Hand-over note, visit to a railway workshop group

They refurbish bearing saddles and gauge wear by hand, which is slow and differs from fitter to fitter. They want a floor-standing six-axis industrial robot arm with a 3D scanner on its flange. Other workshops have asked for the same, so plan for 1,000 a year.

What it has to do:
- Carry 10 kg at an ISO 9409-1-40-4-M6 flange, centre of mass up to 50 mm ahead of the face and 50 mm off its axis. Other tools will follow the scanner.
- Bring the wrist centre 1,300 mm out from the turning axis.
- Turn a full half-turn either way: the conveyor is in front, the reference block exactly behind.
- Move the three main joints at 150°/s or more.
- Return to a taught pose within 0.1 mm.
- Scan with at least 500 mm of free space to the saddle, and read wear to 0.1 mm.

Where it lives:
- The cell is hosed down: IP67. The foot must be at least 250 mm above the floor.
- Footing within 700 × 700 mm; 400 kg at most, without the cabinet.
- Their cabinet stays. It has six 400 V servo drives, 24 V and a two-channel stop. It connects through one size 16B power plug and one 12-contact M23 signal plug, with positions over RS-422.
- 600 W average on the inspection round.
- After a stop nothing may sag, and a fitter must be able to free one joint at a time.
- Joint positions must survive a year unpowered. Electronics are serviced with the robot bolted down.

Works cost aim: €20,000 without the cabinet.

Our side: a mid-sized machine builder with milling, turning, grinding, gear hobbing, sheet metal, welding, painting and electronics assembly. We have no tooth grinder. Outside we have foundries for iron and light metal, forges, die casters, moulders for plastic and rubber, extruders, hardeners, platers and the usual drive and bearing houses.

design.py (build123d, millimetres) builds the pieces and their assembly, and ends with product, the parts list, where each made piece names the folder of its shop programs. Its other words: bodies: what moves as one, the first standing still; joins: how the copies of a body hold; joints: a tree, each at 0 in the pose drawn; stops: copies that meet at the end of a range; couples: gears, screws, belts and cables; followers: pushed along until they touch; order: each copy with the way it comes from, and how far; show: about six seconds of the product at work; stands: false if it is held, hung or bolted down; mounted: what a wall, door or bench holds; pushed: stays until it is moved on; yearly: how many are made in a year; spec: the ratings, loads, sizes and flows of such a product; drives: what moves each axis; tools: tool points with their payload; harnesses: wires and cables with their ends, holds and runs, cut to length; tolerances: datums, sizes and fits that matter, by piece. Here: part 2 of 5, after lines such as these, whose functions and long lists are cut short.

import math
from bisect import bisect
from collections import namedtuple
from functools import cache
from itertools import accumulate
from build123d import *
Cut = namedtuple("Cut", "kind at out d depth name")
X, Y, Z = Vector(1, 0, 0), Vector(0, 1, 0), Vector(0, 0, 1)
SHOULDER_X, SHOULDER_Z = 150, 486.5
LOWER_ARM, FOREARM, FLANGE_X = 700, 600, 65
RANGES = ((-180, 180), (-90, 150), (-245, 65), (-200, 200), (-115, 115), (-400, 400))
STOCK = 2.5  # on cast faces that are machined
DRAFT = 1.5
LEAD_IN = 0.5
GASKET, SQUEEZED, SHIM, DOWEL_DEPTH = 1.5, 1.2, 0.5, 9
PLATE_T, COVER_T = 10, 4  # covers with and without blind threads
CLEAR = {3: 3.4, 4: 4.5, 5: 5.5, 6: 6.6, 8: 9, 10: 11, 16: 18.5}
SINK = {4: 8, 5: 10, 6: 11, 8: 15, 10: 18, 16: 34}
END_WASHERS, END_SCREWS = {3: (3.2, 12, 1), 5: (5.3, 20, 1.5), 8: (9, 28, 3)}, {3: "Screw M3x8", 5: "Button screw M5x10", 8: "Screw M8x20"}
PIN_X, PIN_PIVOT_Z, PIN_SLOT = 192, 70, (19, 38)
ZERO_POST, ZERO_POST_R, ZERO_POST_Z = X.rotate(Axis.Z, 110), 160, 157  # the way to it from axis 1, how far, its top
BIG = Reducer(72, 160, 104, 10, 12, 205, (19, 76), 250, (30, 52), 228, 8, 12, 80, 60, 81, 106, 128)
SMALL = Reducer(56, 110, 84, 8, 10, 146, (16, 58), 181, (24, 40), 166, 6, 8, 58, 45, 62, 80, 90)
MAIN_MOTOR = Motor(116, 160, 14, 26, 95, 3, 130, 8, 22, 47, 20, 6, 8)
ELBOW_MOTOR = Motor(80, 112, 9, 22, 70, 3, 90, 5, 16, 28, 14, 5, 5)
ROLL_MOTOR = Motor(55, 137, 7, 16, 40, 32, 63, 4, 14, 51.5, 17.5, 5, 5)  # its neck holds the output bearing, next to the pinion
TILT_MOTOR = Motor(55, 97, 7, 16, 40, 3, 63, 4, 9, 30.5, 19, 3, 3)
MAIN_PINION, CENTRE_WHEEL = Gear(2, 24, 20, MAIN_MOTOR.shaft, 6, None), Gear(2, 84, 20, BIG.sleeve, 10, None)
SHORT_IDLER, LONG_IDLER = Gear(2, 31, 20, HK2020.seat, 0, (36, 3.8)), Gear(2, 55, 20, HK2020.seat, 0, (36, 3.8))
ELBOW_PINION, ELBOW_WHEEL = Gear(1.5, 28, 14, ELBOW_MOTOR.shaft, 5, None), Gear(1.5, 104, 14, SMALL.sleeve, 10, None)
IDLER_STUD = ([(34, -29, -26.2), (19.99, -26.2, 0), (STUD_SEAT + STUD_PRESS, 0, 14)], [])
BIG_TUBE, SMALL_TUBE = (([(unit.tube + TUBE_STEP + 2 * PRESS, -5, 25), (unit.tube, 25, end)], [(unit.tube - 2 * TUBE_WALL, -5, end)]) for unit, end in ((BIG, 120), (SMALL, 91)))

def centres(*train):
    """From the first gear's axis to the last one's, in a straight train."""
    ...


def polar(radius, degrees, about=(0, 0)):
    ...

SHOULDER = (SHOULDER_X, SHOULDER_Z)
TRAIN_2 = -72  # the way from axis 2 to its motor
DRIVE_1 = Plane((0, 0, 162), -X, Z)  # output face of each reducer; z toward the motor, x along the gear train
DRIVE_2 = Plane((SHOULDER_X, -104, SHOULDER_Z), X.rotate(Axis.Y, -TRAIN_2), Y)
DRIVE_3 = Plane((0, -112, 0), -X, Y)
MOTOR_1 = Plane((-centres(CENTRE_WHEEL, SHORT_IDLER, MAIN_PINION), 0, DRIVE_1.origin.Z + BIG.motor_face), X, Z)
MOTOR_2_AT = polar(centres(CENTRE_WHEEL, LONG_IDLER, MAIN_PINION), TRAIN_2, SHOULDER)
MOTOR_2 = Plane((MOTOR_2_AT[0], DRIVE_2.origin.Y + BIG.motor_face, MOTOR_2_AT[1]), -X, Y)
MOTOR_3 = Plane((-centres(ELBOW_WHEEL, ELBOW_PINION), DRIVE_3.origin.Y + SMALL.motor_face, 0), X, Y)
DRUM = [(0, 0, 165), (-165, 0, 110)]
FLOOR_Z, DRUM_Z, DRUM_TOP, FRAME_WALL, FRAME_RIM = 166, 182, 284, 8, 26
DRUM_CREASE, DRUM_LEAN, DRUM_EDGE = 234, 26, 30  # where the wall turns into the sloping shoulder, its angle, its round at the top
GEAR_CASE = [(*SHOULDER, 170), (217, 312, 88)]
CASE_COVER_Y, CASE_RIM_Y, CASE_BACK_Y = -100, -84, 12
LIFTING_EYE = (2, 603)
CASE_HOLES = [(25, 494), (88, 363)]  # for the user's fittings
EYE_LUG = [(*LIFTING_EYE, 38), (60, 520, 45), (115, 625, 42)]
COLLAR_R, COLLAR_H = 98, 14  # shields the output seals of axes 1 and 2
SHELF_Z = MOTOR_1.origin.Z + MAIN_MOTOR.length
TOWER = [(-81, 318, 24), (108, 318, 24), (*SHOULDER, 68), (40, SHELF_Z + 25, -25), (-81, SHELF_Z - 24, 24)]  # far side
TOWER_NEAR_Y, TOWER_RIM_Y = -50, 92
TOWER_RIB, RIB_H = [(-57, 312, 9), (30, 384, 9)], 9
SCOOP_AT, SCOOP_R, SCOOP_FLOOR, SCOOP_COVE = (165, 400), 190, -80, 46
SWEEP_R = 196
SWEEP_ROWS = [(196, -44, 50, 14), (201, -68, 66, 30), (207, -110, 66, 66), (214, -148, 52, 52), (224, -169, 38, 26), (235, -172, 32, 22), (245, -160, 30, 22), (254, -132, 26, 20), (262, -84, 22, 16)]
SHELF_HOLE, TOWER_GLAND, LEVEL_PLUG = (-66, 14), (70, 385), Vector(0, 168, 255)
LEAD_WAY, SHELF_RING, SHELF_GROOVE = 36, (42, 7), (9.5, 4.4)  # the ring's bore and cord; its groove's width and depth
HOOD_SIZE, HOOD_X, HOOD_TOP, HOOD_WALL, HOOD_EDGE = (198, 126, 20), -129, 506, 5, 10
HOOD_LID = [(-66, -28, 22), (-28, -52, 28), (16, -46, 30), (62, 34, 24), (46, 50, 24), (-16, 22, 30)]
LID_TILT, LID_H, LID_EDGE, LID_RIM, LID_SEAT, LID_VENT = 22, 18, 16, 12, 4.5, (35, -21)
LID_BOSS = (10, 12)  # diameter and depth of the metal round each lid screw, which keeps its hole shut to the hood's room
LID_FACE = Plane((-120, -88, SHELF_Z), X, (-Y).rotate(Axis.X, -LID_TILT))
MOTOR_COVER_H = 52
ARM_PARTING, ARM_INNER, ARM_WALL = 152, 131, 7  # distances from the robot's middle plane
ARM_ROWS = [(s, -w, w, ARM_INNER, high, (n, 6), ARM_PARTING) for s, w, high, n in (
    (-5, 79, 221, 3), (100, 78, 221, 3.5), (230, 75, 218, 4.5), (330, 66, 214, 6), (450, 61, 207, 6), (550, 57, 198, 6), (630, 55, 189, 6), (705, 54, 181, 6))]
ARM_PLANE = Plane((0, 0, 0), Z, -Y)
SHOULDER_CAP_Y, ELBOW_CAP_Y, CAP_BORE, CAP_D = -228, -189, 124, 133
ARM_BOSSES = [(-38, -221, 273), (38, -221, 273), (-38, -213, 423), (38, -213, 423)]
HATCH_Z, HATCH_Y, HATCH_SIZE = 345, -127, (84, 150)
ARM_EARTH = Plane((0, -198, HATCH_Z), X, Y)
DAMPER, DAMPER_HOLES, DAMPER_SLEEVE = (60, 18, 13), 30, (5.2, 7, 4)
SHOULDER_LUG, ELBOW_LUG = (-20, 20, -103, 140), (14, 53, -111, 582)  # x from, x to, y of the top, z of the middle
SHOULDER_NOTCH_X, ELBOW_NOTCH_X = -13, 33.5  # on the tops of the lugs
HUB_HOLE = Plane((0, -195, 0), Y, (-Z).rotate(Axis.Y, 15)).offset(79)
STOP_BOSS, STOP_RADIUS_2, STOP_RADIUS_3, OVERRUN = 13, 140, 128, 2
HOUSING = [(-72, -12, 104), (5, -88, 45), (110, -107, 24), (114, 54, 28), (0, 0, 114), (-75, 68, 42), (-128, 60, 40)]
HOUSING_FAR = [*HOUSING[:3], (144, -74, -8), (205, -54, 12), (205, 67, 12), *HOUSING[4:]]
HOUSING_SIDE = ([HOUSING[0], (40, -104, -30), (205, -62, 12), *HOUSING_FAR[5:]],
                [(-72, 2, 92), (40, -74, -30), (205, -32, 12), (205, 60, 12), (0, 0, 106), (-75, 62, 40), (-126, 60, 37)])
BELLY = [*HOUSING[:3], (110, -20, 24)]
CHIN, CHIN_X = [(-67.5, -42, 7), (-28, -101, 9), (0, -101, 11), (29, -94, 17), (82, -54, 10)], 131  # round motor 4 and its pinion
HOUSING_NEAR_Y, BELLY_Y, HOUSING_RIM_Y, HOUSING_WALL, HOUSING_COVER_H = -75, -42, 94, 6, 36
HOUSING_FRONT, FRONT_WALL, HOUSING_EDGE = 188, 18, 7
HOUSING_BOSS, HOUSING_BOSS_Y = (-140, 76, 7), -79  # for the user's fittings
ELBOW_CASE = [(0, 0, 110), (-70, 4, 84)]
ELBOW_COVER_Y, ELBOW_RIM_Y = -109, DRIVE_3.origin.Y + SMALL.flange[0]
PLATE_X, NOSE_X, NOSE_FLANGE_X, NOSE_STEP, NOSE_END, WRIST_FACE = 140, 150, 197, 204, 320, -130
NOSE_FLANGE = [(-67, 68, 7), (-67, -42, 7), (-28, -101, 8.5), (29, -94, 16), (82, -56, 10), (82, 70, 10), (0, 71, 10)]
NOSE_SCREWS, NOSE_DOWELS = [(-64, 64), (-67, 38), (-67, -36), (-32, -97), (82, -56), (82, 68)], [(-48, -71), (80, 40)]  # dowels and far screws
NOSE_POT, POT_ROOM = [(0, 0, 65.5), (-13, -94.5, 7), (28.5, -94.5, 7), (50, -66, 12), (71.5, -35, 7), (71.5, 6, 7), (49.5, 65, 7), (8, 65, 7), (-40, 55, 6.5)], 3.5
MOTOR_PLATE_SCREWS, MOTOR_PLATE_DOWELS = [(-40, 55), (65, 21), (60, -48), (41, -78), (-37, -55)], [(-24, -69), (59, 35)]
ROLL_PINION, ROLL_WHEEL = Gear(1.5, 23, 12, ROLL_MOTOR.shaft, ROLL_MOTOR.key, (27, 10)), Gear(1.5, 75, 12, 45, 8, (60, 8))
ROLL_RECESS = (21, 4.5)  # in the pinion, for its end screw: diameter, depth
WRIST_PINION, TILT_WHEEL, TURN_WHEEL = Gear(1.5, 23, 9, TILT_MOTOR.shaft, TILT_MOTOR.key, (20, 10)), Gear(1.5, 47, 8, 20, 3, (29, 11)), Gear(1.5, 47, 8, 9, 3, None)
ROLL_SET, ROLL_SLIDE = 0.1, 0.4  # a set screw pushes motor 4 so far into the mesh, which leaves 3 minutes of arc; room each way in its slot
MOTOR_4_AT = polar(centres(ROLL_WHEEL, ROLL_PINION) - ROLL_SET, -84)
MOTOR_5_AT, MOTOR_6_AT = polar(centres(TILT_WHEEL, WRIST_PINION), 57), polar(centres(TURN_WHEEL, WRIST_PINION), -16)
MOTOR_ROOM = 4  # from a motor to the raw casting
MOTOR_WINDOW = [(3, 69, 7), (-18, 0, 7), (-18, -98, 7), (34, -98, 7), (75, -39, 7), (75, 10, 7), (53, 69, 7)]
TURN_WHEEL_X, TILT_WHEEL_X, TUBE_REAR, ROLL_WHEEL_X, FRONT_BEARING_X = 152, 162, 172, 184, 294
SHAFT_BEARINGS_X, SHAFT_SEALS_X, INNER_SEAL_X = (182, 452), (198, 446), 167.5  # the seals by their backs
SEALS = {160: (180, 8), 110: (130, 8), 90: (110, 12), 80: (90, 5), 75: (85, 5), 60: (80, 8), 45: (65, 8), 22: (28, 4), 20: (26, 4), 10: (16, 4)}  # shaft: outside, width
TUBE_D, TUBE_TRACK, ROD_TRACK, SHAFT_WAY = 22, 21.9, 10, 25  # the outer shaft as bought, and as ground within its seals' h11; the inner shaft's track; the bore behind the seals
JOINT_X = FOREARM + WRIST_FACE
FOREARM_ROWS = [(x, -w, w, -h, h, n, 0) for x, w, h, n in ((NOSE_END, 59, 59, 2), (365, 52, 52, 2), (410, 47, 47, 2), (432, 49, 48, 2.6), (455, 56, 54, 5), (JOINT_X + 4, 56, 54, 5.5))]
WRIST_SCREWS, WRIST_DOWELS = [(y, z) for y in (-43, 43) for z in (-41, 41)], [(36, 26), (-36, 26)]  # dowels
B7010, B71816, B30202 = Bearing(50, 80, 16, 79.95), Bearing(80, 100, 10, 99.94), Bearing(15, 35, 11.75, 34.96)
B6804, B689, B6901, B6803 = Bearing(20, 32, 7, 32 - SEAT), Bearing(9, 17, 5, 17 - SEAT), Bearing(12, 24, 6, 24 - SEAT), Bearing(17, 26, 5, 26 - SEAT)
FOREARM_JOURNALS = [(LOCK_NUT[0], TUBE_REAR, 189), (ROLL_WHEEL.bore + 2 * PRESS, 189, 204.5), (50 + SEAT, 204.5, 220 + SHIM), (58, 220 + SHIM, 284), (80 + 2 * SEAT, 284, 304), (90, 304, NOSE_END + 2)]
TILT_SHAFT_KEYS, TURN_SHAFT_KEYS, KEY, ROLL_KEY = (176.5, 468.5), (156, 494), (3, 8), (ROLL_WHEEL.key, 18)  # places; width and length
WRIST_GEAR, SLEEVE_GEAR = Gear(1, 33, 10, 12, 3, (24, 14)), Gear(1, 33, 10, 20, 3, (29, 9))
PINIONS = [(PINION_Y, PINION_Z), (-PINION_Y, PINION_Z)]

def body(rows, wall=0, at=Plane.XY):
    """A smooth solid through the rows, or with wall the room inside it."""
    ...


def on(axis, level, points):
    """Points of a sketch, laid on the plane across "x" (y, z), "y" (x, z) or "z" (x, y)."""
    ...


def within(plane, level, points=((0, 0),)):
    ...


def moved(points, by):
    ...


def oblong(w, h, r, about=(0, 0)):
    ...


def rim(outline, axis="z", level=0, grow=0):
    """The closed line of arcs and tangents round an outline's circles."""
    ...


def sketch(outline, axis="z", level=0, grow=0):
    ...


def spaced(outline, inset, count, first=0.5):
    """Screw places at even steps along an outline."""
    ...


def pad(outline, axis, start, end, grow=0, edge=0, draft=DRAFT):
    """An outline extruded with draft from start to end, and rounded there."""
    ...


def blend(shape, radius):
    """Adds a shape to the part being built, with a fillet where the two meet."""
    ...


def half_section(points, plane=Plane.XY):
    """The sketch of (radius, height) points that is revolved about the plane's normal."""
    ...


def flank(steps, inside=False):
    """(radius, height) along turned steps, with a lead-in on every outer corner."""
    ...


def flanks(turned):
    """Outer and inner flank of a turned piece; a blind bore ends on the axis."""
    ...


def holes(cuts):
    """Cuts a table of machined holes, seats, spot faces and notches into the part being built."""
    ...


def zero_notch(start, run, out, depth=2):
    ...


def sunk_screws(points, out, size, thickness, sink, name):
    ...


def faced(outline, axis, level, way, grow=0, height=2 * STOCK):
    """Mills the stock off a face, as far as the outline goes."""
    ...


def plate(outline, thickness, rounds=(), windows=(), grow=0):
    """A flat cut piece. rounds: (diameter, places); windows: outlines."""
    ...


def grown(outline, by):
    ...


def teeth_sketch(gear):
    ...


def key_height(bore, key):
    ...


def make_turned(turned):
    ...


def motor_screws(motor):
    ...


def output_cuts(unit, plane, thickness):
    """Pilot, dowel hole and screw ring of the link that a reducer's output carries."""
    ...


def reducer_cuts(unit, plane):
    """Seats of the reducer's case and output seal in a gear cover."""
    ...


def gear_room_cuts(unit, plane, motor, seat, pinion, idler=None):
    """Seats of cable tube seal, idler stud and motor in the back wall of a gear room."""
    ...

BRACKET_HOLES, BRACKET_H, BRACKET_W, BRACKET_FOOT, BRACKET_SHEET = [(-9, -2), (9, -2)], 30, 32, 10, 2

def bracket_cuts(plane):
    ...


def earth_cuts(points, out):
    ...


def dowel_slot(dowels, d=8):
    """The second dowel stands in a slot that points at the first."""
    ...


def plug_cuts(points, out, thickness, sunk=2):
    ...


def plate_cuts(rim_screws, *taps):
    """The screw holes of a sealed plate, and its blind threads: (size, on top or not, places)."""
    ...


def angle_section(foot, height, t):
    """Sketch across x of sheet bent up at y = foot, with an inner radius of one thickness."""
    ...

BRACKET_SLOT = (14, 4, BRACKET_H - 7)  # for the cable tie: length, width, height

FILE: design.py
def make_harness_bracket():
    with BuildPart() as bracket:
        extrude(angle_section(BRACKET_FOOT, BRACKET_H, BRACKET_SHEET), BRACKET_W / 2, both=True)
        with Locations(*BRACKET_HOLES):
            Hole(CLEAR[4] / 2)
        with BuildSketch(Plane.XZ), Locations((0, BRACKET_SLOT[2])):
            SlotOverall(*BRACKET_SLOT[:2])
        extrude(amount=-BRACKET_FOOT, mode=Mode.SUBTRACT)
    return bracket.part


# ---------------------------------------------------------------- turning frame

FLOOR_SCREWS, FLOOR_DOWELS = spaced(DRUM, FRAME_RIM / 2, 14), spaced(DRUM, FRAME_RIM / 2, 14, 0)[1:10:6]
CASE_SCREWS, CASE_DOWELS = spaced(GEAR_CASE, FRAME_RIM / 2, 14, 0.1), spaced(GEAR_CASE, FRAME_RIM / 2, 14, 0.6)[2:11:8]
FLOOR_PLUGS, CASE_PLUGS = [(-200, -45)], [(250, 270), polar(132, 14, SHOULDER)]
TOWER_SCREWS = spaced(TOWER, 8, 18)  # so close that the thin cover squeezes its gasket all round
TOWER_BRACKETS = [Plane((-12, -36, 345), Z, Y), Plane((90, 20, 430), X.rotate(Axis.Y, -40), Y)]
FRAME_CUTS = [
    *gear_room_cuts(BIG, DRIVE_1, MAIN_MOTOR, MOTOR_1, MAIN_PINION, SHORT_IDLER),
    *gear_room_cuts(BIG, DRIVE_2, MAIN_MOTOR, MOTOR_2, MAIN_PINION, LONG_IDLER),
    Cut("tap", on("z", DRUM_Z, FLOOR_SCREWS), -Z, 8, 15, "floor screws"),
    Cut("ream", on("z", DRUM_Z, FLOOR_DOWELS), -Z, 8, 12, "floor dowels"),
    Cut("tap", on("y", CASE_RIM_Y, CASE_SCREWS), -Y, 8, 15, "cover screws"),
    Cut("ream", on("y", CASE_RIM_Y, CASE_DOWELS), -Y, 8, 12, "cover dowels"),
    Cut("tap", on("y", TOWER_RIM_Y, TOWER_SCREWS), Y, 5, 10, "cable cover screws"),
    *(cut for plane in TOWER_BRACKETS for cut in bracket_cuts(plane)),
    Cut("bore", on("z", SHELF_Z, [SHELF_HOLE]), Z, LEAD_WAY, 16, "motor lead way"),
    *plug_cuts([LEVEL_PLUG], Y, 25)]
MOTOR_1_PAD = oblong(MAIN_MOTOR.side + 6, MAIN_MOTOR.side + 6, 12, (MOTOR_1.origin.X, 0))
MOTOR_2_PAD = oblong(MAIN_MOTOR.side + 6, MAIN_MOTOR.side + 6, 12, MOTOR_2_AT)
SHELF = oblong(76, 110, 10, (-66, 5))


def parted(outline, near, far, grow=0, edges=(0, 0), parting=0):
    """A body drafted both ways from a parting across y."""
    return [pad(outline, "y", parting, end, grow, edge, draft=1) for end, edge in zip((near, far), edges)]


def drafted(shape, x0, x1, z0, z1):
    """A shape trimmed to a block that has draft both ways from the parting at y = 0."""
    near, far = parted(oblong(x1 - x0, z1 - z0, 4, ((x0 + x1) / 2, (z0 + z1) / 2)), -170, 170)
    return shape & (near + far)


def drum_form(wall, low):
    """Upright wall, sloping shoulder and flat top of the gear room of axis 1."""
    crease = DRUM_CREASE - wall * math.tan(math.radians(DRUM_LEAN / 2))
    return [pad(DRUM, "z", low, crease, -wall, draft=0), pad(DRUM, "z", crease, DRUM_TOP - wall, -wall, DRUM_EDGE - wall, DRUM_LEAN)]


def scoop(wall=0):
    """The hollow in the drum's shoulder, under the gear cover."""
    return pad([(*SCOOP_AT, SCOOP_R)], "y", -200, SCOOP_FLOOR + wall, wall + 3, SCOOP_COVE + wall, 2)


def swept_rib():
    """A round-crested rib that leaves the tower, follows the scoop's rim and runs out on the drum."""
    sections = []
    for angle, crest, width, depth in SWEEP_ROWS:
        out = X.rotate(Axis.Y, -angle)
        at = lambda r, y: on("y", y, [SCOOP_AT])[0] + out * (SWEEP_R + r)
        line = [at(-9, crest + 10), at(0, crest), at(0.45 * width, crest + 0.55 * depth), at(width, crest + depth)]
        back = [line[-1], at(width + 3, -20), at(-14, -20), line[0]]
        ways = [-Y * 16 + out, out * 14, (out * width + Y * depth) / 2, out * width / 2 + Y * depth / 4]
        sections.append(Wire([Edge.make_spline(line, ways, parameters=[0, 1, 2, 3], scale=False), *(Edge.make_line(a, b) for a, b in zip(back, back[1:]))]))
    return Solid.make_loft(sections)


@cache
def frame_skin():
    idler = polar(centres(CENTRE_WHEEL, LONG_IDLER), TRAIN_2, SHOULDER)
    with BuildPart() as skin:
        add(drum_form(0, DRUM_Z - STOCK))
        blend(parted(oblong(228, 90, 16, (12, 290)), TOWER_NEAR_Y + 4, TOWER_RIM_Y - 6, edges=(6, 6)), 6)
        add(scoop(), mode=Mode.SUBTRACT)
        add(pad(MOTOR_2_PAD, "y", MOTOR_2.origin.Y + STOCK, 120, grow=2, draft=-DRAFT), mode=Mode.SUBTRACT)
        add(pad(MOTOR_1_PAD, "z", 250, MOTOR_1.origin.Z + STOCK, grow=-2, draft=0))
        add(pad([(-centres(CENTRE_WHEEL, SHORT_IDLER), 0, 16)], "z", 270, DRUM_TOP + 5, draft=0))
        add(pad([(LEVEL_PLUG.X, LEVEL_PLUG.Z, 15)], "y", LEVEL_PLUG.Y - 30, LEVEL_PLUG.Y, edge=2, draft=3))
        add(parted(GEAR_CASE, CASE_RIM_Y - STOCK, CASE_BACK_Y, 1.5, (0, 8)))
        add(parted([(*MOTOR_2_AT, 94), (*idler, 30)], -22, MOTOR_2.origin.Y + STOCK, edges=(10, 4)))
        add(parted(TOWER, TOWER_NEAR_Y, TOWER_RIM_Y + STOCK, 1.6, (12, 0)))
        add(pad(TOWER_RIB, "y", TOWER_NEAR_Y + 8, TOWER_NEAR_Y - RIB_H, edge=5, draft=10))
        add(swept_rib())
        add(drafted(pad(SHELF, "z", SHELF_Z - 30, SHELF_Z + 10, draft=0), -103.8, -28.2, SHELF_Z - 20, SHELF_Z + STOCK + 1.5))
    return skin.part


@cache
def frame_rooms():
    """The three cored rooms: gears of axis 1, gears of axis 2, cables"""
    wall_1, wall_2 = DRIVE_1.origin.Z + BIG.wall - STOCK, DRIVE_2.origin.Y + BIG.wall - STOCK
    with BuildPart() as drum:
        add(drum_form(FRAME_WALL, DRUM_Z + 22))
        add(scoop(FRAME_WALL), mode=Mode.SUBTRACT)
        extrude(sketch(oblong(80, 300, 10, (171, 0)), "z", DRUM_Z), 120, dir=Z, mode=Mode.SUBTRACT)
        extrude(sketch(GEAR_CASE, "y", CASE_BACK_Y), 100, dir=-Y, mode=Mode.SUBTRACT)
        add(pad([(0, 0, 52), (MOTOR_1.origin.X, 0, 78)], "z", DRUM_TOP, wall_1, draft=10), mode=Mode.SUBTRACT)
        extrude(sketch(DRUM, "z", DRUM_Z - 10, -FRAME_RIM), 34, dir=Z)
    with BuildPart() as case:
        add(pad(GEAR_CASE, "y", CASE_RIM_Y + 22, wall_2, -FRAME_WALL, edge=8, draft=1))
        extrude(sketch(GEAR_CASE, "y", CASE_RIM_Y - 10, -FRAME_RIM), 34, dir=Y)
    with BuildPart() as tower:
        add(pad(TOWER, "y", TOWER_RIM_Y - 15, TOWER_NEAR_Y + FRAME_WALL, 1 - FRAME_WALL, edge=6, draft=0))
        extrude(sketch(GEAR_CASE, "y", CASE_BACK_Y, 3), 100, dir=-Y, mode=Mode.SUBTRACT)
        for plane in TOWER_BRACKETS:
            add(pad([(plane.origin.X, plane.origin.Z, 24)], "y", plane.origin.Y - 14, plane.origin.Y + STOCK, draft=5), mode=Mode.SUBTRACT)
        extrude(sketch(TOWER, "y", TOWER_RIM_Y + 10, -16), 30, dir=-Y)
    return drum.part, case.part, tower.part


def make_turning_frame():
    with BuildPart() as frame:
        add(frame_skin())
        add(frame_rooms(), mode=Mode.SUBTRACT)
        faced(DRUM, "z", DRUM_Z, -1, grow=3)
        faced(GEAR_CASE, "y", CASE_RIM_Y, -1, grow=3)
        faced(TOWER, "y", TOWER_RIM_Y, 1, grow=3)
        faced(MOTOR_1_PAD, "z", MOTOR_1.origin.Z, 1)
        faced(MOTOR_2_PAD, "y", MOTOR_2.origin.Y, 1)
        faced(SHELF, "z", SHELF_Z, 1, grow=2)
        holes(FRAME_CUTS)
    return frame.part


def reducer_recess(unit, plane):
    """The stepped opening that is cored in a gear cover, with the core's print."""
    face, floor = unit.flange[0] + STOCK, unit.case[0] - 1 + STOCK
    r0, r1 = unit.boss / 2 - 1.5, unit.body / 2 - STOCK
    mouth = [(0, -18), (r0 + 8, -18), (r0 + 8, 2), (r0 + 6, 4), (r0, 4)] if unit is BIG else [(0, -16), (r0 - 1, -16)]
    return Solid.revolve(half_section([*mouth, (r0, floor), (r1 - 2.5, floor), (r1, floor + 2.5), (r1, face), (0, face)], plane), 360, Axis(plane.origin, plane.z_dir))


FLOOR_T_CAST, FLOOR_SINK, FLOOR_LUG = DRUM_Z - FLOOR_Z, 3, oblong(36, 13, 4, (-PIN_X, 0))
GEAR_FLOOR_CUTS = [
    *reducer_cuts(BIG, DRIVE_1),
    *sunk_screws(on("z", FLOOR_Z, FLOOR_SCREWS), -Z, 8, FLOOR_T_CAST, FLOOR_SINK, "rim screws"),
    zero_notch(ZERO_POST * 148 + Z * FLOOR_Z, ZERO_POST * 18, -Z, 3),
    Cut("ream", on("z", DRUM_Z, FLOOR_DOWELS[:1]), Z, 8, DOWEL_DEPTH, "dowel"),
    *plug_cuts(on("z", FLOOR_Z, FLOOR_PLUGS), -Z, FLOOR_T_CAST)]


@cache
def gear_floor_casting():
    with BuildPart() as floor:
        add(pad(DRUM, "z", DRUM_Z + STOCK, FLOOR_Z, edge=3))
        blend(pad([(0, 0, BIG.flange_d / 2 + 3)], "z", DRUM_Z, DRIVE_1.origin.Z + BIG.flange[0] + STOCK), 3)
        blend(pad(FLOOR_LUG, "z", FLOOR_Z + 1, FLOOR_Z - 20, edge=2), 2)
        blend(pad([(0, 0, COLLAR_R)], "z", FLOOR_Z + 1, FLOOR_Z - COLLAR_H, edge=3), 3)
        add(reducer_recess(BIG, DRIVE_1), mode=Mode.SUBTRACT)
    return floor.part


def make_gear_floor():
    with BuildPart() as floor:
        add(gear_floor_casting())
        extrude(sketch(DRUM, "z", DRUM_Z, 3) - sketch([(0, 0, BIG.flange_d / 2)], "z", DRUM_Z), 20, dir=Z, mode=Mode.SUBTRACT)
        faced(DRUM, "z", DRIVE_1.origin.Z + BIG.flange[0], 1)
        faced(dowel_slot(FLOOR_DOWELS), "z", DRUM_Z, -1, height=DOWEL_DEPTH)
        holes(GEAR_FLOOR_CUTS)
    return floor.part


def stop_angle(half_width, radius):
    return math.degrees(math.asin((half_width + DAMPER[2] + STOP_BOSS) / radius)) + OVERRUN


STOPS_2 = [polar(STOP_RADIUS_2, 90 - end - side * stop_angle(SHOULDER_LUG[1], STOP_RADIUS_2), SHOULDER) for end, side in zip(RANGES[1], (-1, 1))]
STOP_3 = polar(STOP_RADIUS_3, RANGES[2][1] - 90 + stop_angle(ELBOW_LUG[1], STOP_RADIUS_3))
CASE_COVER_T = CASE_RIM_Y - CASE_COVER_Y
GEAR_COVER_CUTS = [
    *reducer_cuts(BIG, DRIVE_2),
    *sunk_screws(on("y", CASE_COVER_Y, CASE_SCREWS), -Y, 8, CASE_COVER_T, 8.5, "rim screws"),
    zero_notch((SHOULDER_X + SHOULDER_NOTCH_X, CASE_COVER_Y, SHOULDER_Z + 152), Z * 19, -Y, 3),
    Cut("ream", on("y", CASE_RIM_Y, CASE_DOWELS[:1]), Y, 8, DOWEL_DEPTH, "dowel"),
    Cut("tap", on("y", CASE_COVER_Y, CASE_HOLES), -Y, 6, 8, "fitting holes"),
    *plug_cuts(on("y", CASE_COVER_Y, CASE_PLUGS), -Y, CASE_COVER_T)]


@cache
def gear_cover_casting():
    parting = CASE_RIM_Y + STOCK
    with BuildPart() as cover:
        add(pad(GEAR_CASE, "y", parting, CASE_COVER_Y, edge=3))
        add(pad(EYE_LUG, "y", parting, CASE_COVER_Y + 1, edge=4))
        add(pad([(*LIFTING_EYE, 19)], "y", CASE_COVER_Y - 1, parting + 1), mode=Mode.SUBTRACT)
        blend(pad([(*SHOULDER, BIG.flange_d / 2 + 3)], "y", CASE_RIM_Y, DRIVE_2.origin.Y + BIG.flange[0] + STOCK), 3)
        for stop in STOPS_2:
            blend(pad([(*stop, STOP_BOSS)], "y", CASE_COVER_Y + 1, CASE_COVER_Y - 23, edge=3), 3)
        blend(pad([(*SHOULDER, COLLAR_R)], "y", CASE_COVER_Y + 1, CASE_COVER_Y - COLLAR_H, edge=3), 3)
        add(reducer_recess(BIG, DRIVE_2), mode=Mode.SUBTRACT)
    return cover.part


def make_gear_cover():
    with BuildPart() as cover:
        add(gear_cover_casting())
        extrude(sketch(GEAR_CASE, "y", CASE_RIM_Y, 70) - sketch([(*SHOULDER, BIG.flange_d / 2)], "y", CASE_RIM_Y), 20, dir=Y, mode=Mode.SUBTRACT)
        faced(GEAR_CASE, "y", DRIVE_2.origin.Y + BIG.flange[0], 1)
        faced(dowel_slot(CASE_DOWELS), "y", CASE_RIM_Y, -1, height=DOWEL_DEPTH)
        holes(GEAR_COVER_CUTS)
    return cover.part


MOTOR_BACK_SCREWS = [(u, v) for u in (-20, 20) for v in (-49, 49)]
HOOD_SCREWS = moved(MOTOR_BACK_SCREWS, (MOTOR_1.origin.X, 0))
HOOD_SEAT_Z = SHELF_Z + SQUEEZED
GROOVE_Z, GROOVE_RING = HOOD_SEAT_Z + SHELF_GROOVE[1], [(*SHELF_HOLE, SHELF_RING[0] / 2)]
LID_SCREWS = spaced(HOOD_LID, 6, 5, 0.4)
HOOD_CUTS = [
    *sunk_screws(on("z", HOOD_TOP, HOOD_SCREWS), Z, 5, HOOD_TOP - SHELF_Z, 4, "screws"),
    Cut("bore", on("z", HOOD_SEAT_Z, [SHELF_HOLE]), -Z, LEAD_WAY, SHELF_GROOVE[1] + HOOD_WALL + 2, "motor lead way"),
    Cut("tap", within(LID_FACE, 0, LID_SCREWS), LID_FACE.z_dir, 4, 7.5, "lid screws")]


NECK_BACK, HOOD_WINDOW, HOOD_PARTING = -MAIN_MOTOR.side / 2 - 3, 72, SHELF_Z - 5.5
HOOD = oblong(*HOOD_SIZE, (HOOD_X, 0))


def lid_neck(grow, start, end, flare):
    """The hood's neck, which runs along y behind the sloping lid."""
    return Solid.make_loft([Pos(0, y, 0) * (LID_FACE * rim(HOOD_LID, grow=grow + y * math.tan(math.radians(flare)))) for y in (start, end)], ruled=True)


def hood_form(wall):
    """The rounded cap on the motor, the pocket that hangs beside it, and the hump between them."""
    start = 12 if wall else -STOCK
    with BuildPart() as form:
        add(lid_neck(-wall - 0.8, start + 1, 44 - wall, -16))
        split(bisect_by=Plane.XY.offset(SHELF_Z + 7 + wall))
        add(lid_neck(-wall, start, 70, 1.3).split(Plane.XZ.offset(wall - NECK_BACK)))
        add(pad(HOOD, "z", HOOD_SEAT_Z + wall if wall else HOOD_PARTING, HOOD_TOP - wall, -wall, HOOD_EDGE - wall, 1.1))
    return form.part


@cache
def hood_room():
    with BuildPart() as room:
        add(hood_form(HOOD_WALL))
        add(lid_neck(-LID_RIM, -12, 18, 1.3))
        extrude(sketch(oblong(HOOD_WINDOW, HOOD_WINDOW, 5, (MOTOR_1.origin.X, 0)), "z", SHELF_Z), 16, both=True)
        extrude(sketch(GROOVE_RING, "z", GROOVE_Z + HOOD_WALL, SHELF_GROOVE[0] + 3), 12, dir=-Z, mode=Mode.SUBTRACT)
        for x, y in HOOD_SCREWS:
            extrude(sketch([(x, y, 6.5), (x, math.copysign(HOOD_SIZE[1] / 2, y), 7)], "z", SHELF_Z - 12), HOOD_TOP - SHELF_Z + 12, dir=Z, mode=Mode.SUBTRACT)
        for u, v in LID_SCREWS:
            extrude(LID_FACE * sketch([(u, v, LID_BOSS[0] / 2)]), LID_BOSS[1], dir=-LID_FACE.z_dir, mode=Mode.SUBTRACT)
    return room.part


HOOD_SEAT, NECK_LAND = grown(HOOD, 26), oblong(196, 70, 10, (-122, NECK_BACK - 34))


def make_motor_hood():
    with BuildPart() as hood:
        add(hood_form(0))
        add(hood_room(), mode=Mode.SUBTRACT)
        split(bisect_by=LID_FACE, keep=Keep.BOTTOM)
        extrude(sketch(HOOD_SEAT, "z", HOOD_SEAT_Z) - sketch(NECK_LAND, "z", HOOD_SEAT_Z), HOOD_SEAT_Z - HOOD_PARTING + 1, dir=-Z, mode=Mode.SUBTRACT)
        extrude(sketch(GROOVE_RING, "z", GROOVE_Z, SHELF_GROOVE[0]) - sketch(GROOVE_RING, "z", GROOVE_Z), SHELF_GROOVE[1], dir=-Z, mode=Mode.SUBTRACT)
        holes(HOOD_CUTS)
    return hood.part


HOOD_LID_CUTS = [
    *sunk_screws(on("z", LID_SEAT + 1, LID_SCREWS), Z, 4, LID_SEAT + 1, 1, "screws"),
    *plug_cuts(on("z", LID_H, [LID_VENT]), Z, 8)]


@cache
def lid_casting():
    """A domed cover, with a niche in its rounded edge for each screw."""
    with BuildPart() as lid:
        add(pad(HOOD_LID, "z", -STOCK, LID_H, edge=LID_EDGE, draft=3))
        add(pad(HOOD_LID, "z", -STOCK, LID_H - 8, -LID_RIM, 7, 3), mode=Mode.SUBTRACT)
        for u, v in LID_SCREWS:
            add(pad([(u, v, 5), (1.3 * u, 1.3 * v, 9)], "z", LID_SEAT + 1, LID_H + 1, draft=-5), mode=Mode.SUBTRACT)
    return lid.part


def make_hood_lid():
    with BuildPart() as lid:
        add(lid_casting())
        split(bisect_by=Plane.XY)
        holes(HOOD_LID_CUTS)
    return lid.part


def make_hood_gasket():
    return plate(HOOD_LID, GASKET, [(CLEAR[4], LID_SCREWS)], [grown(HOOD_LID, -LID_RIM)])


MOTOR_COVER = [(u, v, 10) for u, v in ((48, -22), (48, 22), (22, 48), (-22, 48), (-48, 22), (-48, -22), (-22, -48), (22, -48))]
MOTOR_GLAND = Vector(MAIN_MOTOR.side / 2 + 1, 0, 31.5)
MOTOR_COVER_CUTS = [
    Cut("sink", on("z", MOTOR_COVER_H, MOTOR_BACK_SCREWS), Z, SINK[5], 2, "screw heads"),
    Cut("drill", on("z", 0, MOTOR_BACK_SCREWS), -Z, CLEAR[5], MOTOR_COVER_H, "screws"),
    Cut("sink", [MOTOR_GLAND + X * STOCK], X, 29, STOCK, "gland face"),
    Cut("tap through", [MOTOR_GLAND], X, 20, 12, "gland")]


@cache
def motor_cover_casting():
    with BuildPart() as cover:
        add(pad(MOTOR_COVER, "z", -STOCK, MOTOR_COVER_H, edge=2))
        add(pad(oblong(7, 36, 3, (MOTOR_GLAND.X - 1, 0)), "z", -STOCK, 49, edge=2, draft=1))
        add(pad(MOTOR_COVER, "z", -STOCK, MOTOR_COVER_H - HOOD_WALL, -HOOD_WALL, edge=3), mode=Mode.SUBTRACT)
        for u, v in MOTOR_BACK_SCREWS:
            add(pad(oblong(12, 13, 3, (u, 1.01 * v)), "z", MOTOR_COVER_H - 3, -STOCK, draft=1))
    return cover.part


def make_motor_cover():
    with BuildPart() as cover:
        add(motor_cover_casting())
        split(bisect_by=Plane.XY)
        holes(MOTOR_COVER_CUTS)
    return cover.part


def make_motor_gasket():
    return plate(MOTOR_COVER, GASKET, [(CLEAR[5], MOTOR_BACK_SCREWS)], [oblong(80, 80, 14)])


CABLE_COVER_CUTS = [Cut("tap through", on("z", COVER_T, [TOWER_GLAND]), Z, 20, COVER_T, "gland")]


def make_cable_cover(tapped=True):
    with BuildPart() as cover:
        add(plate(TOWER, COVER_T, [(CLEAR[5], TOWER_SCREWS)]))
        holes(CABLE_COVER_CUTS * tapped)
    return cover.part


def make_cable_gasket():
    return plate(TOWER, GASKET, [(CLEAR[5], TOWER_SCREWS)], [grown(TOWER, -16)])


# ---------------------------------------------------------------- gears

def gear_blank(gear):
    steps = [(gear.module * (gear.teeth + 2), 0, gear.width)]
    if gear.hub:
        steps.append((gear.hub[0], gear.width, gear.width + gear.hub[1]))
    if recess := {SLEEVE_GEAR: (B6901.seat, B6901.width + 1), ROLL_PINION: ROLL_RECESS}.get(gear):
        return steps, [(recess[0], 0, recess[1]), (gear.bore, recess[1], steps[-1][2])]
    return steps, [(gear.bore, 0, steps[-1][2])]


def make_gear(gear):
    outer, inner = flanks(gear_blank(gear))
    length = inner[-1][1]
    with BuildPart() as wheel:
        extrude(teeth_sketch(gear), gear.width, dir=Z, clean=False)
        if gear.hub:
            revolve(half_section([(0, gear.width), *outer[4:], (0, length)]), Axis.Z, clean=False)
        revolve(half_section([(0, 0), *inner, (0, length)]), Axis.Z, clean=False, mode=Mode.SUBTRACT)
        if gear.key:
            Box(key_height(gear.bore, gear.key), gear.key, length, align=(Align.MIN, Align.CENTER, Align.MIN), mode=Mode.SUBTRACT)
    return wheel.part


def make_main_pinion():
    return make_gear(MAIN_PINION)


def make_short_idler():
    return make_gear(SHORT_IDLER)


def make_long_idler():
    return make_gear(LONG_IDLER)


def make_centre_wheel():
    return make_gear(CENTRE_WHEEL)


def make_elbow_pinion():
    return make_gear(ELBOW_PINION)


def make_elbow_wheel():
    return make_gear(ELBOW_WHEEL)


def make_roll_pinion():
    return make_gear(ROLL_PINION)


def make_roll_wheel():
    return make_gear(ROLL_WHEEL)


def make_wrist_pinion():
    return make_gear(WRIST_PINION)


def make_tilt_wheel():
    return make_gear(TILT_WHEEL)


def make_turn_wheel():
    return make_gear(TURN_WHEEL)


def make_wrist_gear():
    return make_gear(WRIST_GEAR)


def make_sleeve_gear():
    return make_gear(SLEEVE_GEAR)


def make_idler_stud():
    return make_turned(IDLER_STUD)


def tube_flanks(turned):
    """A long taper leads the seal's lip onto its track."""
    outer, inner = flanks(turned)
    d, _, end = turned[0][-1]
    return outer[:-2] + [(d / 2, end - 3), (d / 2 - 1, end)], inner


def make_tube(turned):
    outer, inner = tube_flanks(turned)
    with BuildPart() as tube:
        revolve(half_section(outer + inner[::-1]), Axis.Z)
    return tube.part


def make_cable_tube():
    return make_tube(BIG_TUBE)


def make_elbow_cable_tube():
    return make_tube(SMALL_TUBE)


# ---------------------------------------------------------------- lower arm

HUB_2, HUB_3 = Plane((0, DRIVE_2.origin.Y, 0), X, Y), Plane((0, DRIVE_3.origin.Y, LOWER_ARM), X, Y)
HUB_2_T, HUB_3_T = 20, 14

HATCH = Plane((0, HATCH_Y, HATCH_Z), -X, Y)
HATCH_SCREWS = [(u, v) for u in (-34, 34) for v in (-60, 0, 60)]
HATCH_BRACKETS = [Plane((9, v, 0), -Y, -Z) for v in (-30, 30)]
DAMPER_SEATS = [Plane((x + 0.2 * side, top - 1 - DAMPER[1] / 2, z), Z, X * side) for x0, x1, top, z in (SHOULDER_LUG, ELBOW_LUG) for x, side in ((x0, -1), (x1, 1))]
DAMPER_SCREWS = [(-DAMPER_HOLES / 2, 0), (DAMPER_HOLES / 2, 0)]
LOWER_ARM_CUTS = [
    *output_cuts(BIG, HUB_2, HUB_2_T),
    *output_cuts(SMALL, HUB_3, HUB_3_T),
    *(Cut("bore", within(hub, -6), Y, unit.pilot - 6, thickness, "cable way") for hub, unit, thickness in ((HUB_2, BIG, HUB_2_T), (HUB_3, SMALL, HUB_3_T))),
    Cut("seat", [Vector(0, SHOULDER_CAP_Y, 0)], -Y, CAP_BORE, 11, "shoulder cap"),
    Cut("seat", [Vector(0, ELBOW_CAP_Y, LOWER_ARM)], -Y, CAP_BORE, 11, "elbow cap"),
    Cut("tap", within(HATCH, 0, HATCH_SCREWS), Y, 5, 10, "hatch screws"),
    *earth_cuts([ARM_EARTH.origin], Y),
    *(Cut("tap", [Vector(p)], -Y, 6, 12, "equipment hole") for p in ARM_BOSSES),
    Cut("tap", [HUB_HOLE.origin], HUB_HOLE.z_dir, 5, 5, "hub hole"),
    zero_notch((SHOULDER_NOTCH_X, SHOULDER_LUG[2], SHOULDER_LUG[3] + 14), Z * 19, Y),
    zero_notch((ELBOW_NOTCH_X, ELBOW_LUG[2], ELBOW_LUG[3] + 28), Z * -61, Y),
    *(Cut("tap", within(seat, 0, DAMPER_SCREWS), seat.z_dir, 5, 10, "damper screws") for seat in DAMPER_SEATS)]


@cache
def lower_arm_skin():
    with BuildPart() as skin:
        add(body(ARM_ROWS, at=ARM_PLANE))
        blend(pad([(0, 0, 90)], "y", -ARM_PARTING, SHOULDER_CAP_Y - STOCK, edge=3, draft=15) + pad([(0, 0, 90)], "y", -ARM_PARTING, HUB_2.origin.Y + STOCK, draft=12), 5)
        blend(pad([(0, LOWER_ARM, 70)], "y", -ARM_PARTING, ELBOW_CAP_Y - STOCK, edge=3) + pad([(0, LOWER_ARM, 70)], "y", -ARM_PARTING, HUB_3.origin.Y + STOCK, edge=14), 5)
        blend(pad(oblong(*HATCH_SIZE, 20, (0, HATCH_Z)), "y", -ARM_INNER - 9, HATCH_Y + STOCK, grow=1), 3)
        for x, y, z in ARM_BOSSES:
            add(pad([(x, z, 13)], "y", y + 16, y - 2, draft=6))
        for x0, x1, top, z in (SHOULDER_LUG, ELBOW_LUG):
            add(pad(oblong(x1 - x0, DAMPER[0] + 4, 2, ((x0 + x1) / 2, z)), "y", top, 4 - ARM_PARTING, draft=-1))
        add(pad(oblong(14, 40, 6, (0, SHOULDER_LUG[3] + 38)), "y", -ARM_INNER - 4, SHOULDER_LUG[2] - 0.5, draft=3))  # rib above the lug
    return skin.part


@cache
def lower_arm_room():
    with BuildPart() as room:
        add(body(ARM_ROWS, ARM_WALL, ARM_PLANE))
        for x, y, z in ARM_BOSSES:
            add(pad([(x, z, 11)], "y", y, y + 20, draft=6), mode=Mode.SUBTRACT)
        for p in within(HATCH, 0, HATCH_SCREWS):
            add(pad([(p.X, p.Z, 7.5)], "y", HATCH_Y, HATCH_Y - 17, draft=3), mode=Mode.SUBTRACT)
        add(pad([(0, HATCH_Z, 11)], "y", ARM_EARTH.origin.Y - 14, ARM_EARTH.origin.Y + STOCK, draft=6), mode=Mode.SUBTRACT)
        for plane, unit, thickness, cap, belly in ((HUB_2, BIG, HUB_2_T, SHOULDER_CAP_Y, 81), (HUB_3, SMALL, HUB_3_T, ELBOW_CAP_Y, 62.5)):
            mouth, widest, floor = cap - plane.origin.Y, -ARM_PARTING - plane.origin.Y - 2, -thickness - STOCK
            wall = [(belly - 8, floor), (belly - 3, floor - 5), (belly, widest), (CAP_BORE / 2 + 0.3, mouth + 13), (CAP_BORE / 2 - 2, mouth + 9), (CAP_BORE / 2 - 2, mouth - 10)]
            revolve(half_section([(0, floor), *wall, (0, mouth - 10)], plane), Axis(plane.origin, Y))
        extrude(sketch(oblong(*HATCH_SIZE, 24, (0, HATCH_Z)), "y", HATCH_Y + 10, -16), 30, dir=-Y)
    return room.part


def make_lower_arm():
    with BuildPart() as arm:
        add(lower_arm_skin())
        add(lower_arm_room(), mode=Mode.SUBTRACT)
        for z, inner, outer in ((0, HUB_2.origin.Y, SHOULDER_CAP_Y), (LOWER_ARM, HUB_3.origin.Y, ELBOW_CAP_Y)):
            faced([(0, z, 83)], "y", inner, 1)
            faced([(0, z, 72)], "y", outer, -1)
        faced(oblong(*HATCH_SIZE, 20, (0, HATCH_Z)), "y", HATCH_Y, 1, grow=4)
        for x, y, z in ARM_BOSSES:
            faced([(x, z, 14)], "y", y, -1)
        holes(LOWER_ARM_CUTS)
    return arm.part


HATCH_CUTS = plate_cuts(HATCH_SCREWS, (4, False, [(p.X, p.Y) for plane in HATCH_BRACKETS for p in within(plane, 0, BRACKET_HOLES)]))


def make_arm_hatch(tapped=True):
    with BuildPart() as hatch:
        extrude(sketch(oblong(*HATCH_SIZE, 20)), PLATE_T, dir=Z)
        holes(HATCH_CUTS * tapped)
    return hatch.part


def make_hatch_gasket():
    return plate(oblong(*HATCH_SIZE, 20), GASKET, [(CLEAR[5], HATCH_SCREWS)], [grown(oblong(*HATCH_SIZE, 24), -16)])


def make_hub_cap():
    with BuildPart() as cap:
        Cylinder(CAP_D / 2, 3, align=(Align.CENTER, Align.CENTER, Align.MIN))
        fillet(cap.edges().sort_by(Axis.Z)[-1], 2)
        r = CAP_BORE / 2 + 0.5
        revolve(half_section([(r, 0), (r, -3), (r - 1, -10), (r - 2.6, -10), (r - 3, 0)]), Axis.Z)
        with Locations((0, 0, -2)), PolarLocations(r - 1.2, 24):
            Cone(1, 1.15, 7, align=(Align.CENTER, Align.CENTER, Align.MAX))  # crush ribs, under the band that seals
    return cap.part


def make_damper():
    length, width, height = DAMPER
    with BuildPart() as damper:
        with BuildSketch(Plane.XZ) as side:
            Trapezoid(length, height, 70, align=(Align.CENTER, Align.MIN))
            fillet(side.vertices().group_by(Axis.Y)[-1], 5)
        extrude(amount=width / 2, both=True)
        with Locations(*on("z", height, DAMPER_SCREWS)):
            CounterBoreHole(DAMPER_SLEEVE[1] / 2 - 0.15, 5.25, height - DAMPER_SLEEVE[2] - 0.5)
    return damper.part


# ---------------------------------------------------------------- arm housing

ELBOW_SCREWS, ELBOW_DOWELS = spaced(ELBOW_CASE, 9, 12, 0.05), spaced(ELBOW_CASE, 9, 12, 0.55)[1:8:6]
ELBOW_PLUGS = [(-112, 30), (-112, -26)]
HOUSING_SCREWS = spaced(HOUSING, 9, 9, 0.2)
ELBOW_BRACKET = Plane((Z * 36).rotate(Axis.Y, -55) + Y * (MOTOR_3.origin.Y + 4), X.rotate(Axis.Y, -55), Y)
HOUSING_CUTS = [
    *gear_room_cuts(SMALL, DRIVE_3, ELBOW_MOTOR, MOTOR_3, ELBOW_PINION),
    Cut("tap", on("y", ELBOW_RIM_Y, ELBOW_SCREWS), -Y, 6, 14, "gear cover screws"),
    Cut("ream", on("y", ELBOW_RIM_Y, ELBOW_DOWELS), -Y, 8, 12, "gear cover dowels"),
    Cut("tap", on("y", HOUSING_RIM_Y, HOUSING_SCREWS), Y, 5, 10, "side cover screws"),
    *bracket_cuts(ELBOW_BRACKET),
    Cut("tap", on("y", HOUSING_BOSS_Y, [HOUSING_BOSS[:2]]), -Y, 5, 7, "fitting hole"),
    Cut("tap", on("x", HOUSING_FRONT, NOSE_SCREWS), X, 6, 13.6, "nose screws"),
    Cut("ream", on("x", HOUSING_FRONT, NOSE_DOWELS[:1]), X, 6, DOWEL_DEPTH, "nose dowel")]
MOTOR_3_PAD = oblong(ELBOW_MOTOR.side + 6, ELBOW_MOTOR.side + 6, 11, (MOTOR_3.origin.X, 0))


def side_box(wall):
    """It slopes in underneath, toward the belly."""
    box = Solid.make_loft([rim(outline, "y", y, -wall) for outline, y in zip(HOUSING_SIDE, (0, HOUSING_NEAR_Y + wall))], ruled=True)
    return box.fillet(HOUSING_EDGE - wall / 2, box.faces().sort_by(Axis.Y)[0].edges())


@cache
def housing_skin():
    with BuildPart() as skin:
        add(side_box(0))
        add(pad(BELLY, "y", 0, BELLY_Y, edge=10, draft=1))
        add(pad(HOUSING_FAR, "y", 0, HOUSING_RIM_Y + STOCK, draft=1))
        add(drafted(pad(CHIN, "x", CHIN_X - 2, NOSE_STEP, draft=0), CHIN_X, NOSE_END, -150, 0))
        add(pad(ELBOW_CASE, "y", 0, ELBOW_RIM_Y - STOCK, grow=1.6, draft=1))
        add(pad([HOUSING_BOSS], "y", BELLY_Y, HOUSING_BOSS_Y, 1, edge=1.5))
        for side in (-1, 1):
            split(bisect_by=Plane((HOUSING_FRONT + 2 * STOCK, 0, 0), Z, X.rotate(Axis.Z, side * DRAFT)), keep=Keep.BOTTOM)
    return skin.part


@cache
def housing_rooms():
    """The cored rooms of the elbow's gears and of the four motors"""
    with BuildPart() as motors:
        add(pad(BELLY, "y", 0, BELLY_Y + HOUSING_WALL, -HOUSING_WALL - 1, edge=5, draft=0))
        add(pad(HOUSING_FAR, "y", 0, HOUSING_RIM_Y - 14, -HOUSING_WALL - 1, draft=0))
        add(side_box(HOUSING_WALL + 1))
        add(pad([(-60, -32, 14), *CHIN[1:4], (72, -56, 13)], "x", PLATE_X, NOSE_STEP, -HOUSING_WALL - 0.5, draft=0))
        split(bisect_by=Plane.YZ.offset(HOUSING_FRONT - FRONT_WALL), keep=Keep.BOTTOM)
        extrude(sketch(ELBOW_CASE, "y", MOTOR_3.origin.Y, -8), 60, dir=-Y, mode=Mode.SUBTRACT)
        extrude(sketch(MOTOR_3_PAD, "y", MOTOR_3.origin.Y + STOCK, -2), 18, dir=-Y, mode=Mode.SUBTRACT)
        add(pad([(ELBOW_BRACKET.origin.X, ELBOW_BRACKET.origin.Z, 23)], "y", MOTOR_3.origin.Y, ELBOW_BRACKET.origin.Y + STOCK), mode=Mode.SUBTRACT)
        extrude(sketch(HOUSING, "y", HOUSING_RIM_Y + 10, -17), 30, dir=-Y)
        add(pad(NOSE_POT, "x", PLATE_X - STOCK, NOSE_STEP, POT_ROOM, draft=0))
        add(pad([(*MOTOR_PLATE_SCREWS[-1], 7)], "x", PLATE_X, PLATE_X - 5, edge=2, draft=0))  # room for a screw's head
        extrude(sketch(MOTOR_WINDOW, "x", PLATE_X), 30, dir=-X)
        extrude(sketch(oblong(ROLL_MOTOR.side, ROLL_MOTOR.side, 4, MOTOR_4_AT), "x", PLATE_X, MOTOR_ROOM), ROLL_MOTOR.length + MOTOR_ROOM, dir=-X)
    return pad(ELBOW_CASE, "y", ELBOW_RIM_Y - 10, DRIVE_3.origin.Y + SMALL.wall - STOCK, -16, edge=5, draft=1), motors.part


def make_arm_housing():
    with BuildPart() as housing:
        add(housing_skin())
        add(housing_rooms(), mode=Mode.SUBTRACT)
        split(bisect_by=Plane.YZ.offset(HOUSING_FRONT), keep=Keep.BOTTOM)
        faced(ELBOW_CASE, "y", ELBOW_RIM_Y, -1, grow=3)
        faced(HOUSING_FAR, "y", HOUSING_RIM_Y, 1, grow=3)
        faced(MOTOR_3_PAD, "y", MOTOR_3.origin.Y, 1)
        faced(dowel_slot(NOSE_DOWELS, 6), "x", HOUSING_FRONT, -1, height=DOWEL_DEPTH)
        holes(HOUSING_CUTS)
    return housing.part


ELBOW_COVER_T = ELBOW_RIM_Y - ELBOW_COVER_Y
ELBOW_COVER_CUTS = [
    *reducer_cuts(SMALL, DRIVE_3),
    *sunk_screws(on("y", ELBOW_COVER_Y, ELBOW_SCREWS), -Y, 6, ELBOW_COVER_T, 13, "rim screws"),
    Cut("ream", on("y", ELBOW_RIM_Y, ELBOW_DOWELS[:1]), Y, 8, DOWEL_DEPTH, "dowel"),
    *plug_cuts(on("y", ELBOW_COVER_Y, ELBOW_PLUGS), -Y, ELBOW_COVER_T - 4, 5),
    zero_notch((ELBOW_NOTCH_X, ELBOW_COVER_Y, -84), Z * -22, -Y, 3)]


@cache
def elbow_cover_casting():
    with BuildPart() as cover:
        add(pad(ELBOW_CASE, "y", ELBOW_RIM_Y + STOCK, ELBOW_COVER_Y, edge=14))
        add(pad([(0, 0, 90), (*STOP_3, STOP_BOSS + 3)], "y", ELBOW_RIM_Y + STOCK, ELBOW_COVER_Y + 3, edge=2))
        add(pad([(*STOP_3, STOP_BOSS)], "y", ELBOW_COVER_Y + 3, ELBOW_COVER_Y - 18, edge=3))
        add(reducer_recess(SMALL, DRIVE_3), mode=Mode.SUBTRACT)
    return cover.part


def make_elbow_cover():
    with BuildPart() as cover:
        add(elbow_cover_casting())
        faced(ELBOW_CASE, "y", ELBOW_RIM_Y, 1, grow=50)
        faced(dowel_slot(ELBOW_DOWELS), "y", ELBOW_RIM_Y, -1, height=DOWEL_DEPTH)
        holes(ELBOW_COVER_CUTS)
    return cover.part


SIDE_COVER_T = 7  # of its rim
ELBOW_CLIP = Plane((90, HOUSING_RIM_Y + HOUSING_COVER_H, -30), X.rotate(Axis.Y, 225), Y)
SIDE_COVER_CUTS = [
    *sunk_screws(on("y", HOUSING_RIM_Y + SIDE_COVER_T + 2, HOUSING_SCREWS), Y, 5, SIDE_COVER_T + 2, 2, "rim screws"),
    Cut("tap", [ELBOW_CLIP.origin], Y, 6, 12, "hose clip")]


@cache
def side_cover_casting():
    top = HOUSING_RIM_Y + HOUSING_COVER_H
    with BuildPart() as cover:
        add(pad(HOUSING, "y", HOUSING_RIM_Y - STOCK, HOUSING_RIM_Y + SIDE_COVER_T + 2, -1.6, edge=1.5, draft=2))
        blend(pad(HOUSING, "y", HOUSING_RIM_Y, top, -16.5, edge=9, draft=3), 2)
        add(pad(HOUSING, "y", HOUSING_RIM_Y - STOCK, top - 5, -21.5, edge=4, draft=3), mode=Mode.SUBTRACT)
        add(pad([(ELBOW_CLIP.origin.X, ELBOW_CLIP.origin.Z, 8)], "y", top - 2, top - 19, edge=2, draft=3))
    return cover.part


def make_side_cover():
    with BuildPart() as cover:
        add(side_cover_casting())
        faced(HOUSING, "y", HOUSING_RIM_Y + SQUEEZED, -1, grow=3)
        holes(SIDE_COVER_CUTS)
    return cover.part


def make_side_gasket():
    return plate(HOUSING, GASKET, [(CLEAR[5], HOUSING_SCREWS)], [grown(HOUSING, -17)], grow=-2)


WRIST_MOTORS = [MOTOR_4_AT, MOTOR_5_AT, MOTOR_6_AT]
MOTOR_PLATE_T = NOSE_X - PLATE_X
MOTOR_4_SLOT = [(MOTOR_4_AT[0], MOTOR_4_AT[1] + side * ROLL_SLIDE, ROLL_MOTOR.spigot / 2 + 0.01) for side in (-1, 1)]
PLATE_EDGE_Z = min(v - r for _, v, r in NOSE_POT)
SET_SCREW_TIP = Vector(MOTOR_4_AT[0], MOTOR_4_AT[1] - ROLL_MOTOR.spigot / 2, MOTOR_PLATE_T / 2)
MOTOR_PLATE_CUTS = [
    Cut("seat", on("z", 0, WRIST_MOTORS[1:]), -Z, TILT_MOTOR.spigot, MOTOR_PLATE_T + 0.5, "motor spigots"),
    Cut("tap through", on("z", 0, [p for at in WRIST_MOTORS for p in moved(motor_screws(TILT_MOTOR), at)]), -Z, 4, MOTOR_PLATE_T, "motor screws"),
    Cut("drill", on("z", 0, MOTOR_PLATE_SCREWS), -Z, CLEAR[5], MOTOR_PLATE_T, "screws"),
    Cut("ream", on("z", 0, MOTOR_PLATE_DOWELS), -Z, 6, MOTOR_PLATE_T + 0.3, "dowels"),
    Cut("tap through", [Vector(SET_SCREW_TIP.X, PLATE_EDGE_Z, SET_SCREW_TIP.Z)], -Y, 5, 10, "set screw")]


def make_motor_plate(machined=True):
    with BuildPart() as bulkhead:
        add(plate(NOSE_POT, MOTOR_PLATE_T, [(TILT_MOTOR.spigot - 3, WRIST_MOTORS)]))
        if machined:
            faced(MOTOR_4_SLOT, "z", 0, 1, height=MOTOR_PLATE_T)
            holes(MOTOR_PLATE_CUTS)
    return bulkhead.part


NOSE_BORE = [(72, NOSE_STEP - 10, NOSE_STEP), (B7010.seat, NOSE_STEP, 232), (93, 232, FRONT_BEARING_X), (B71816.seat, FRONT_BEARING_X, 306), (110, 306, NOSE_END + LEAD_IN)]
NOSE_GROOVE = (83.5, NOSE_STEP + B7010.width, 2.6)  # DIN 472 for 80: diameter, from, width
NOSE_SEAT = NOSE_FLANGE_X - 1  # under the screw heads
NOSE_PLUGS, NOSE_PLUG_SINK = [(Vector(260, 63, 0), Y), (Vector(NOSE_FLANGE_X, 50, -66), X)], 1.5  # fill and drain
POT_FOOT = grown(NOSE_POT, 1.2)
NOSE_CUTS = [
    *(cut for p, out in NOSE_PLUGS for cut in plug_cuts([p], out, 12, NOSE_PLUG_SINK)),
    zero_notch((NOSE_END - 18, 0, -65), X * 15, -Z),
    Cut("sink", on("x", NOSE_FLANGE_X, NOSE_SCREWS), X, SINK[6], NOSE_FLANGE_X - NOSE_SEAT, "screw heads"),
    Cut("drill", on("x", HOUSING_FRONT, NOSE_SCREWS), -X, CLEAR[6], NOSE_FLANGE_X - HOUSING_FRONT, "screws"),
    Cut("ream", on("x", HOUSING_FRONT, NOSE_DOWELS), -X, 6, NOSE_FLANGE_X - HOUSING_FRONT + 0.5, "dowels"),
    Cut("tap", on("x", NOSE_X, MOTOR_PLATE_SCREWS), -X, 5, 12, "motor plate screws"),
    Cut("ream", on("x", NOSE_X, MOTOR_PLATE_DOWELS[:1]), -X, 6, DOWEL_DEPTH, "motor plate dowel")]


@cache
def nose_skin():
    parting = HOUSING_FRONT - STOCK
    with BuildPart() as skin:
        add(pad(NOSE_FLANGE, "x", parting, NOSE_FLANGE_X, edge=1.5))
        blend(pad([(0, 0, 65)], "x", NOSE_SEAT, NOSE_END + STOCK, draft=2), 4)
        add(pad([(*MOTOR_4_AT, 28), (0, -30, 30)], "x", NOSE_SEAT, NOSE_STEP, edge=5, draft=10))
        add(pad(NOSE_POT, "x", parting, NOSE_X - STOCK, grow=1))
        add(pad(oblong(18, 12, 3, (0, -61)), "x", NOSE_STEP - 5, NOSE_END - 4, draft=1))  # rib by which axis 4 is zeroed
    return skin.part


@cache
def nose_room():
    (fill, _), (drain, _) = NOSE_PLUGS
    with BuildPart() as room:
        for outline, end in (([(0, 0, 60.5)], 198), ([(*MOTOR_4_AT, 22.5), (0, -30, 26)], 198), ([(*MOTOR_5_AT, 23)], 183), ([(*MOTOR_6_AT, 23)], 183), ([(38, -36, 8), (drain.Y, drain.Z, 7)], 186)):
            add(pad(outline, "x", NOSE_X - 10, end, edge=2, draft=0))
        revolve(half_section([(0, 190), (33, 190), (33, 207), (37, 207), (37, 230), (55, 232), (54, 280), (44, 286), (44, 297), (47, 297), (47, NOSE_END + 10), (0, NOSE_END + 10)], Plane.YZ), Axis.X)
        add(pad([(fill.X, 0, 13)], "y", fill.Y, fill.Y - 12, draft=10), mode=Mode.SUBTRACT)
    return room.part


def make_nose():
    """Holds the forearm's two bearings, and is the grease-filled gear case of the three wrist motors."""
    d, start, width = NOSE_GROOVE
    with BuildPart() as nose:
        add(nose_skin())
        add(nose_room(), mode=Mode.SUBTRACT)
        split(bisect_by=Plane.YZ.offset(NOSE_X))
        split(bisect_by=Plane.YZ.offset(NOSE_END), keep=Keep.BOTTOM)
        revolve(half_section([(0, NOSE_BORE[0][1]), *flank(NOSE_BORE, inside=True), (0, NOSE_BORE[-1][2])], Plane.YZ), Axis.X, mode=Mode.SUBTRACT)
        extrude(sketch([(0, 0, d / 2)], "x", start), width, dir=X, mode=Mode.SUBTRACT)
        extrude(sketch(NOSE_FLANGE, "x", HOUSING_FRONT, 3) - sketch(POT_FOOT, "x", HOUSING_FRONT), 2 * STOCK, dir=-X, mode=Mode.SUBTRACT)
        faced(dowel_slot(MOTOR_PLATE_DOWELS, 6), "x", NOSE_X, 1, height=DOWEL_DEPTH)
        holes(NOSE_CUTS)
    return nose.part


# ---------------------------------------------------------------- forearm

FOREARM_GROOVE = (42.7, ROLL_WHEEL_X - 2.5, 3)  # relief of the nut's thread: diameter, from, width
ROLL_KEY_X = ROLL_WHEEL_X + 10.5
ROLL_KEY_SEAT = [(ROLL_KEY_X + side * (ROLL_KEY[1] - ROLL_KEY[0]) / 2, 0, ROLL_KEY[0] / 2) for side in (-1, 1)]
SCREW_NOTCHES, NOTCH_Z = [oblong(44, 32, 3.2, (JOINT_X - 32, y)) for y in (-50, 50)], 35
REAR_SHOULDER_X, CORE_NECK = SHAFT_BEARINGS_X[0] + B6804.width, SEALS[TUBE_D][0] - 2 * STOCK
REAR_BORE = [(B6804.seat, TUBE_REAR, REAR_SHOULDER_X), (SEALS[TUBE_D][0], REAR_SHOULDER_X, SHAFT_SEALS_X[0]), (SHAFT_WAY, SHAFT_SEALS_X[0], SHAFT_SEALS_X[0] + 7)]
FOREARM_CUTS = [
    Cut("seat", [X * JOINT_X], X, B6804.seat, JOINT_X - SHAFT_BEARINGS_X[1], "front shaft bearing"),
    Cut("step", [X * SHAFT_BEARINGS_X[1]], X, SEALS[TUBE_D][0], SHAFT_BEARINGS_X[1] - SHAFT_SEALS_X[1], "front shaft seal"),
    Cut("bore", [X * SHAFT_SEALS_X[1]], X, SHAFT_WAY, 7, "shaft way"),
    Cut("drill", on("x", JOINT_X, WRIST_SCREWS), X, CLEAR[6], 12, "wrist screws"),
    Cut("ream", on("x", JOINT_X, WRIST_DOWELS[:1]), X, 6, DOWEL_DEPTH, "wrist dowel"),
    zero_notch((NOSE_END + 1, 0, -58.5), X * 14, -Z, 3),
    Cut("sink", on("x", JOINT_X, PINIONS), X, END_WASHERS[5][1] + 2, 4, "room for the pinions' end screws and washers")]


@cache
def forearm_skin():
    with BuildPart() as skin:
        add(body(FOREARM_ROWS))
        steps = [(d / 2 + STOCK, x) for d, x0, x1 in FOREARM_JOURNALS for x in (x0 - STOCK, x1 - 2 * STOCK)]
        revolve(half_section([(0, steps[0][1] - 1), *steps, (58, NOSE_END), (50, NOSE_END + 5), (0, NOSE_END + 5)], Plane.YZ), Axis.X)
        for side in (-1, 1):
            split(bisect_by=Plane((JOINT_X + STOCK + 1, 0, 0), Y, X.rotate(Axis.Y, side * DRAFT)), keep=Keep.BOTTOM)
    return skin.part
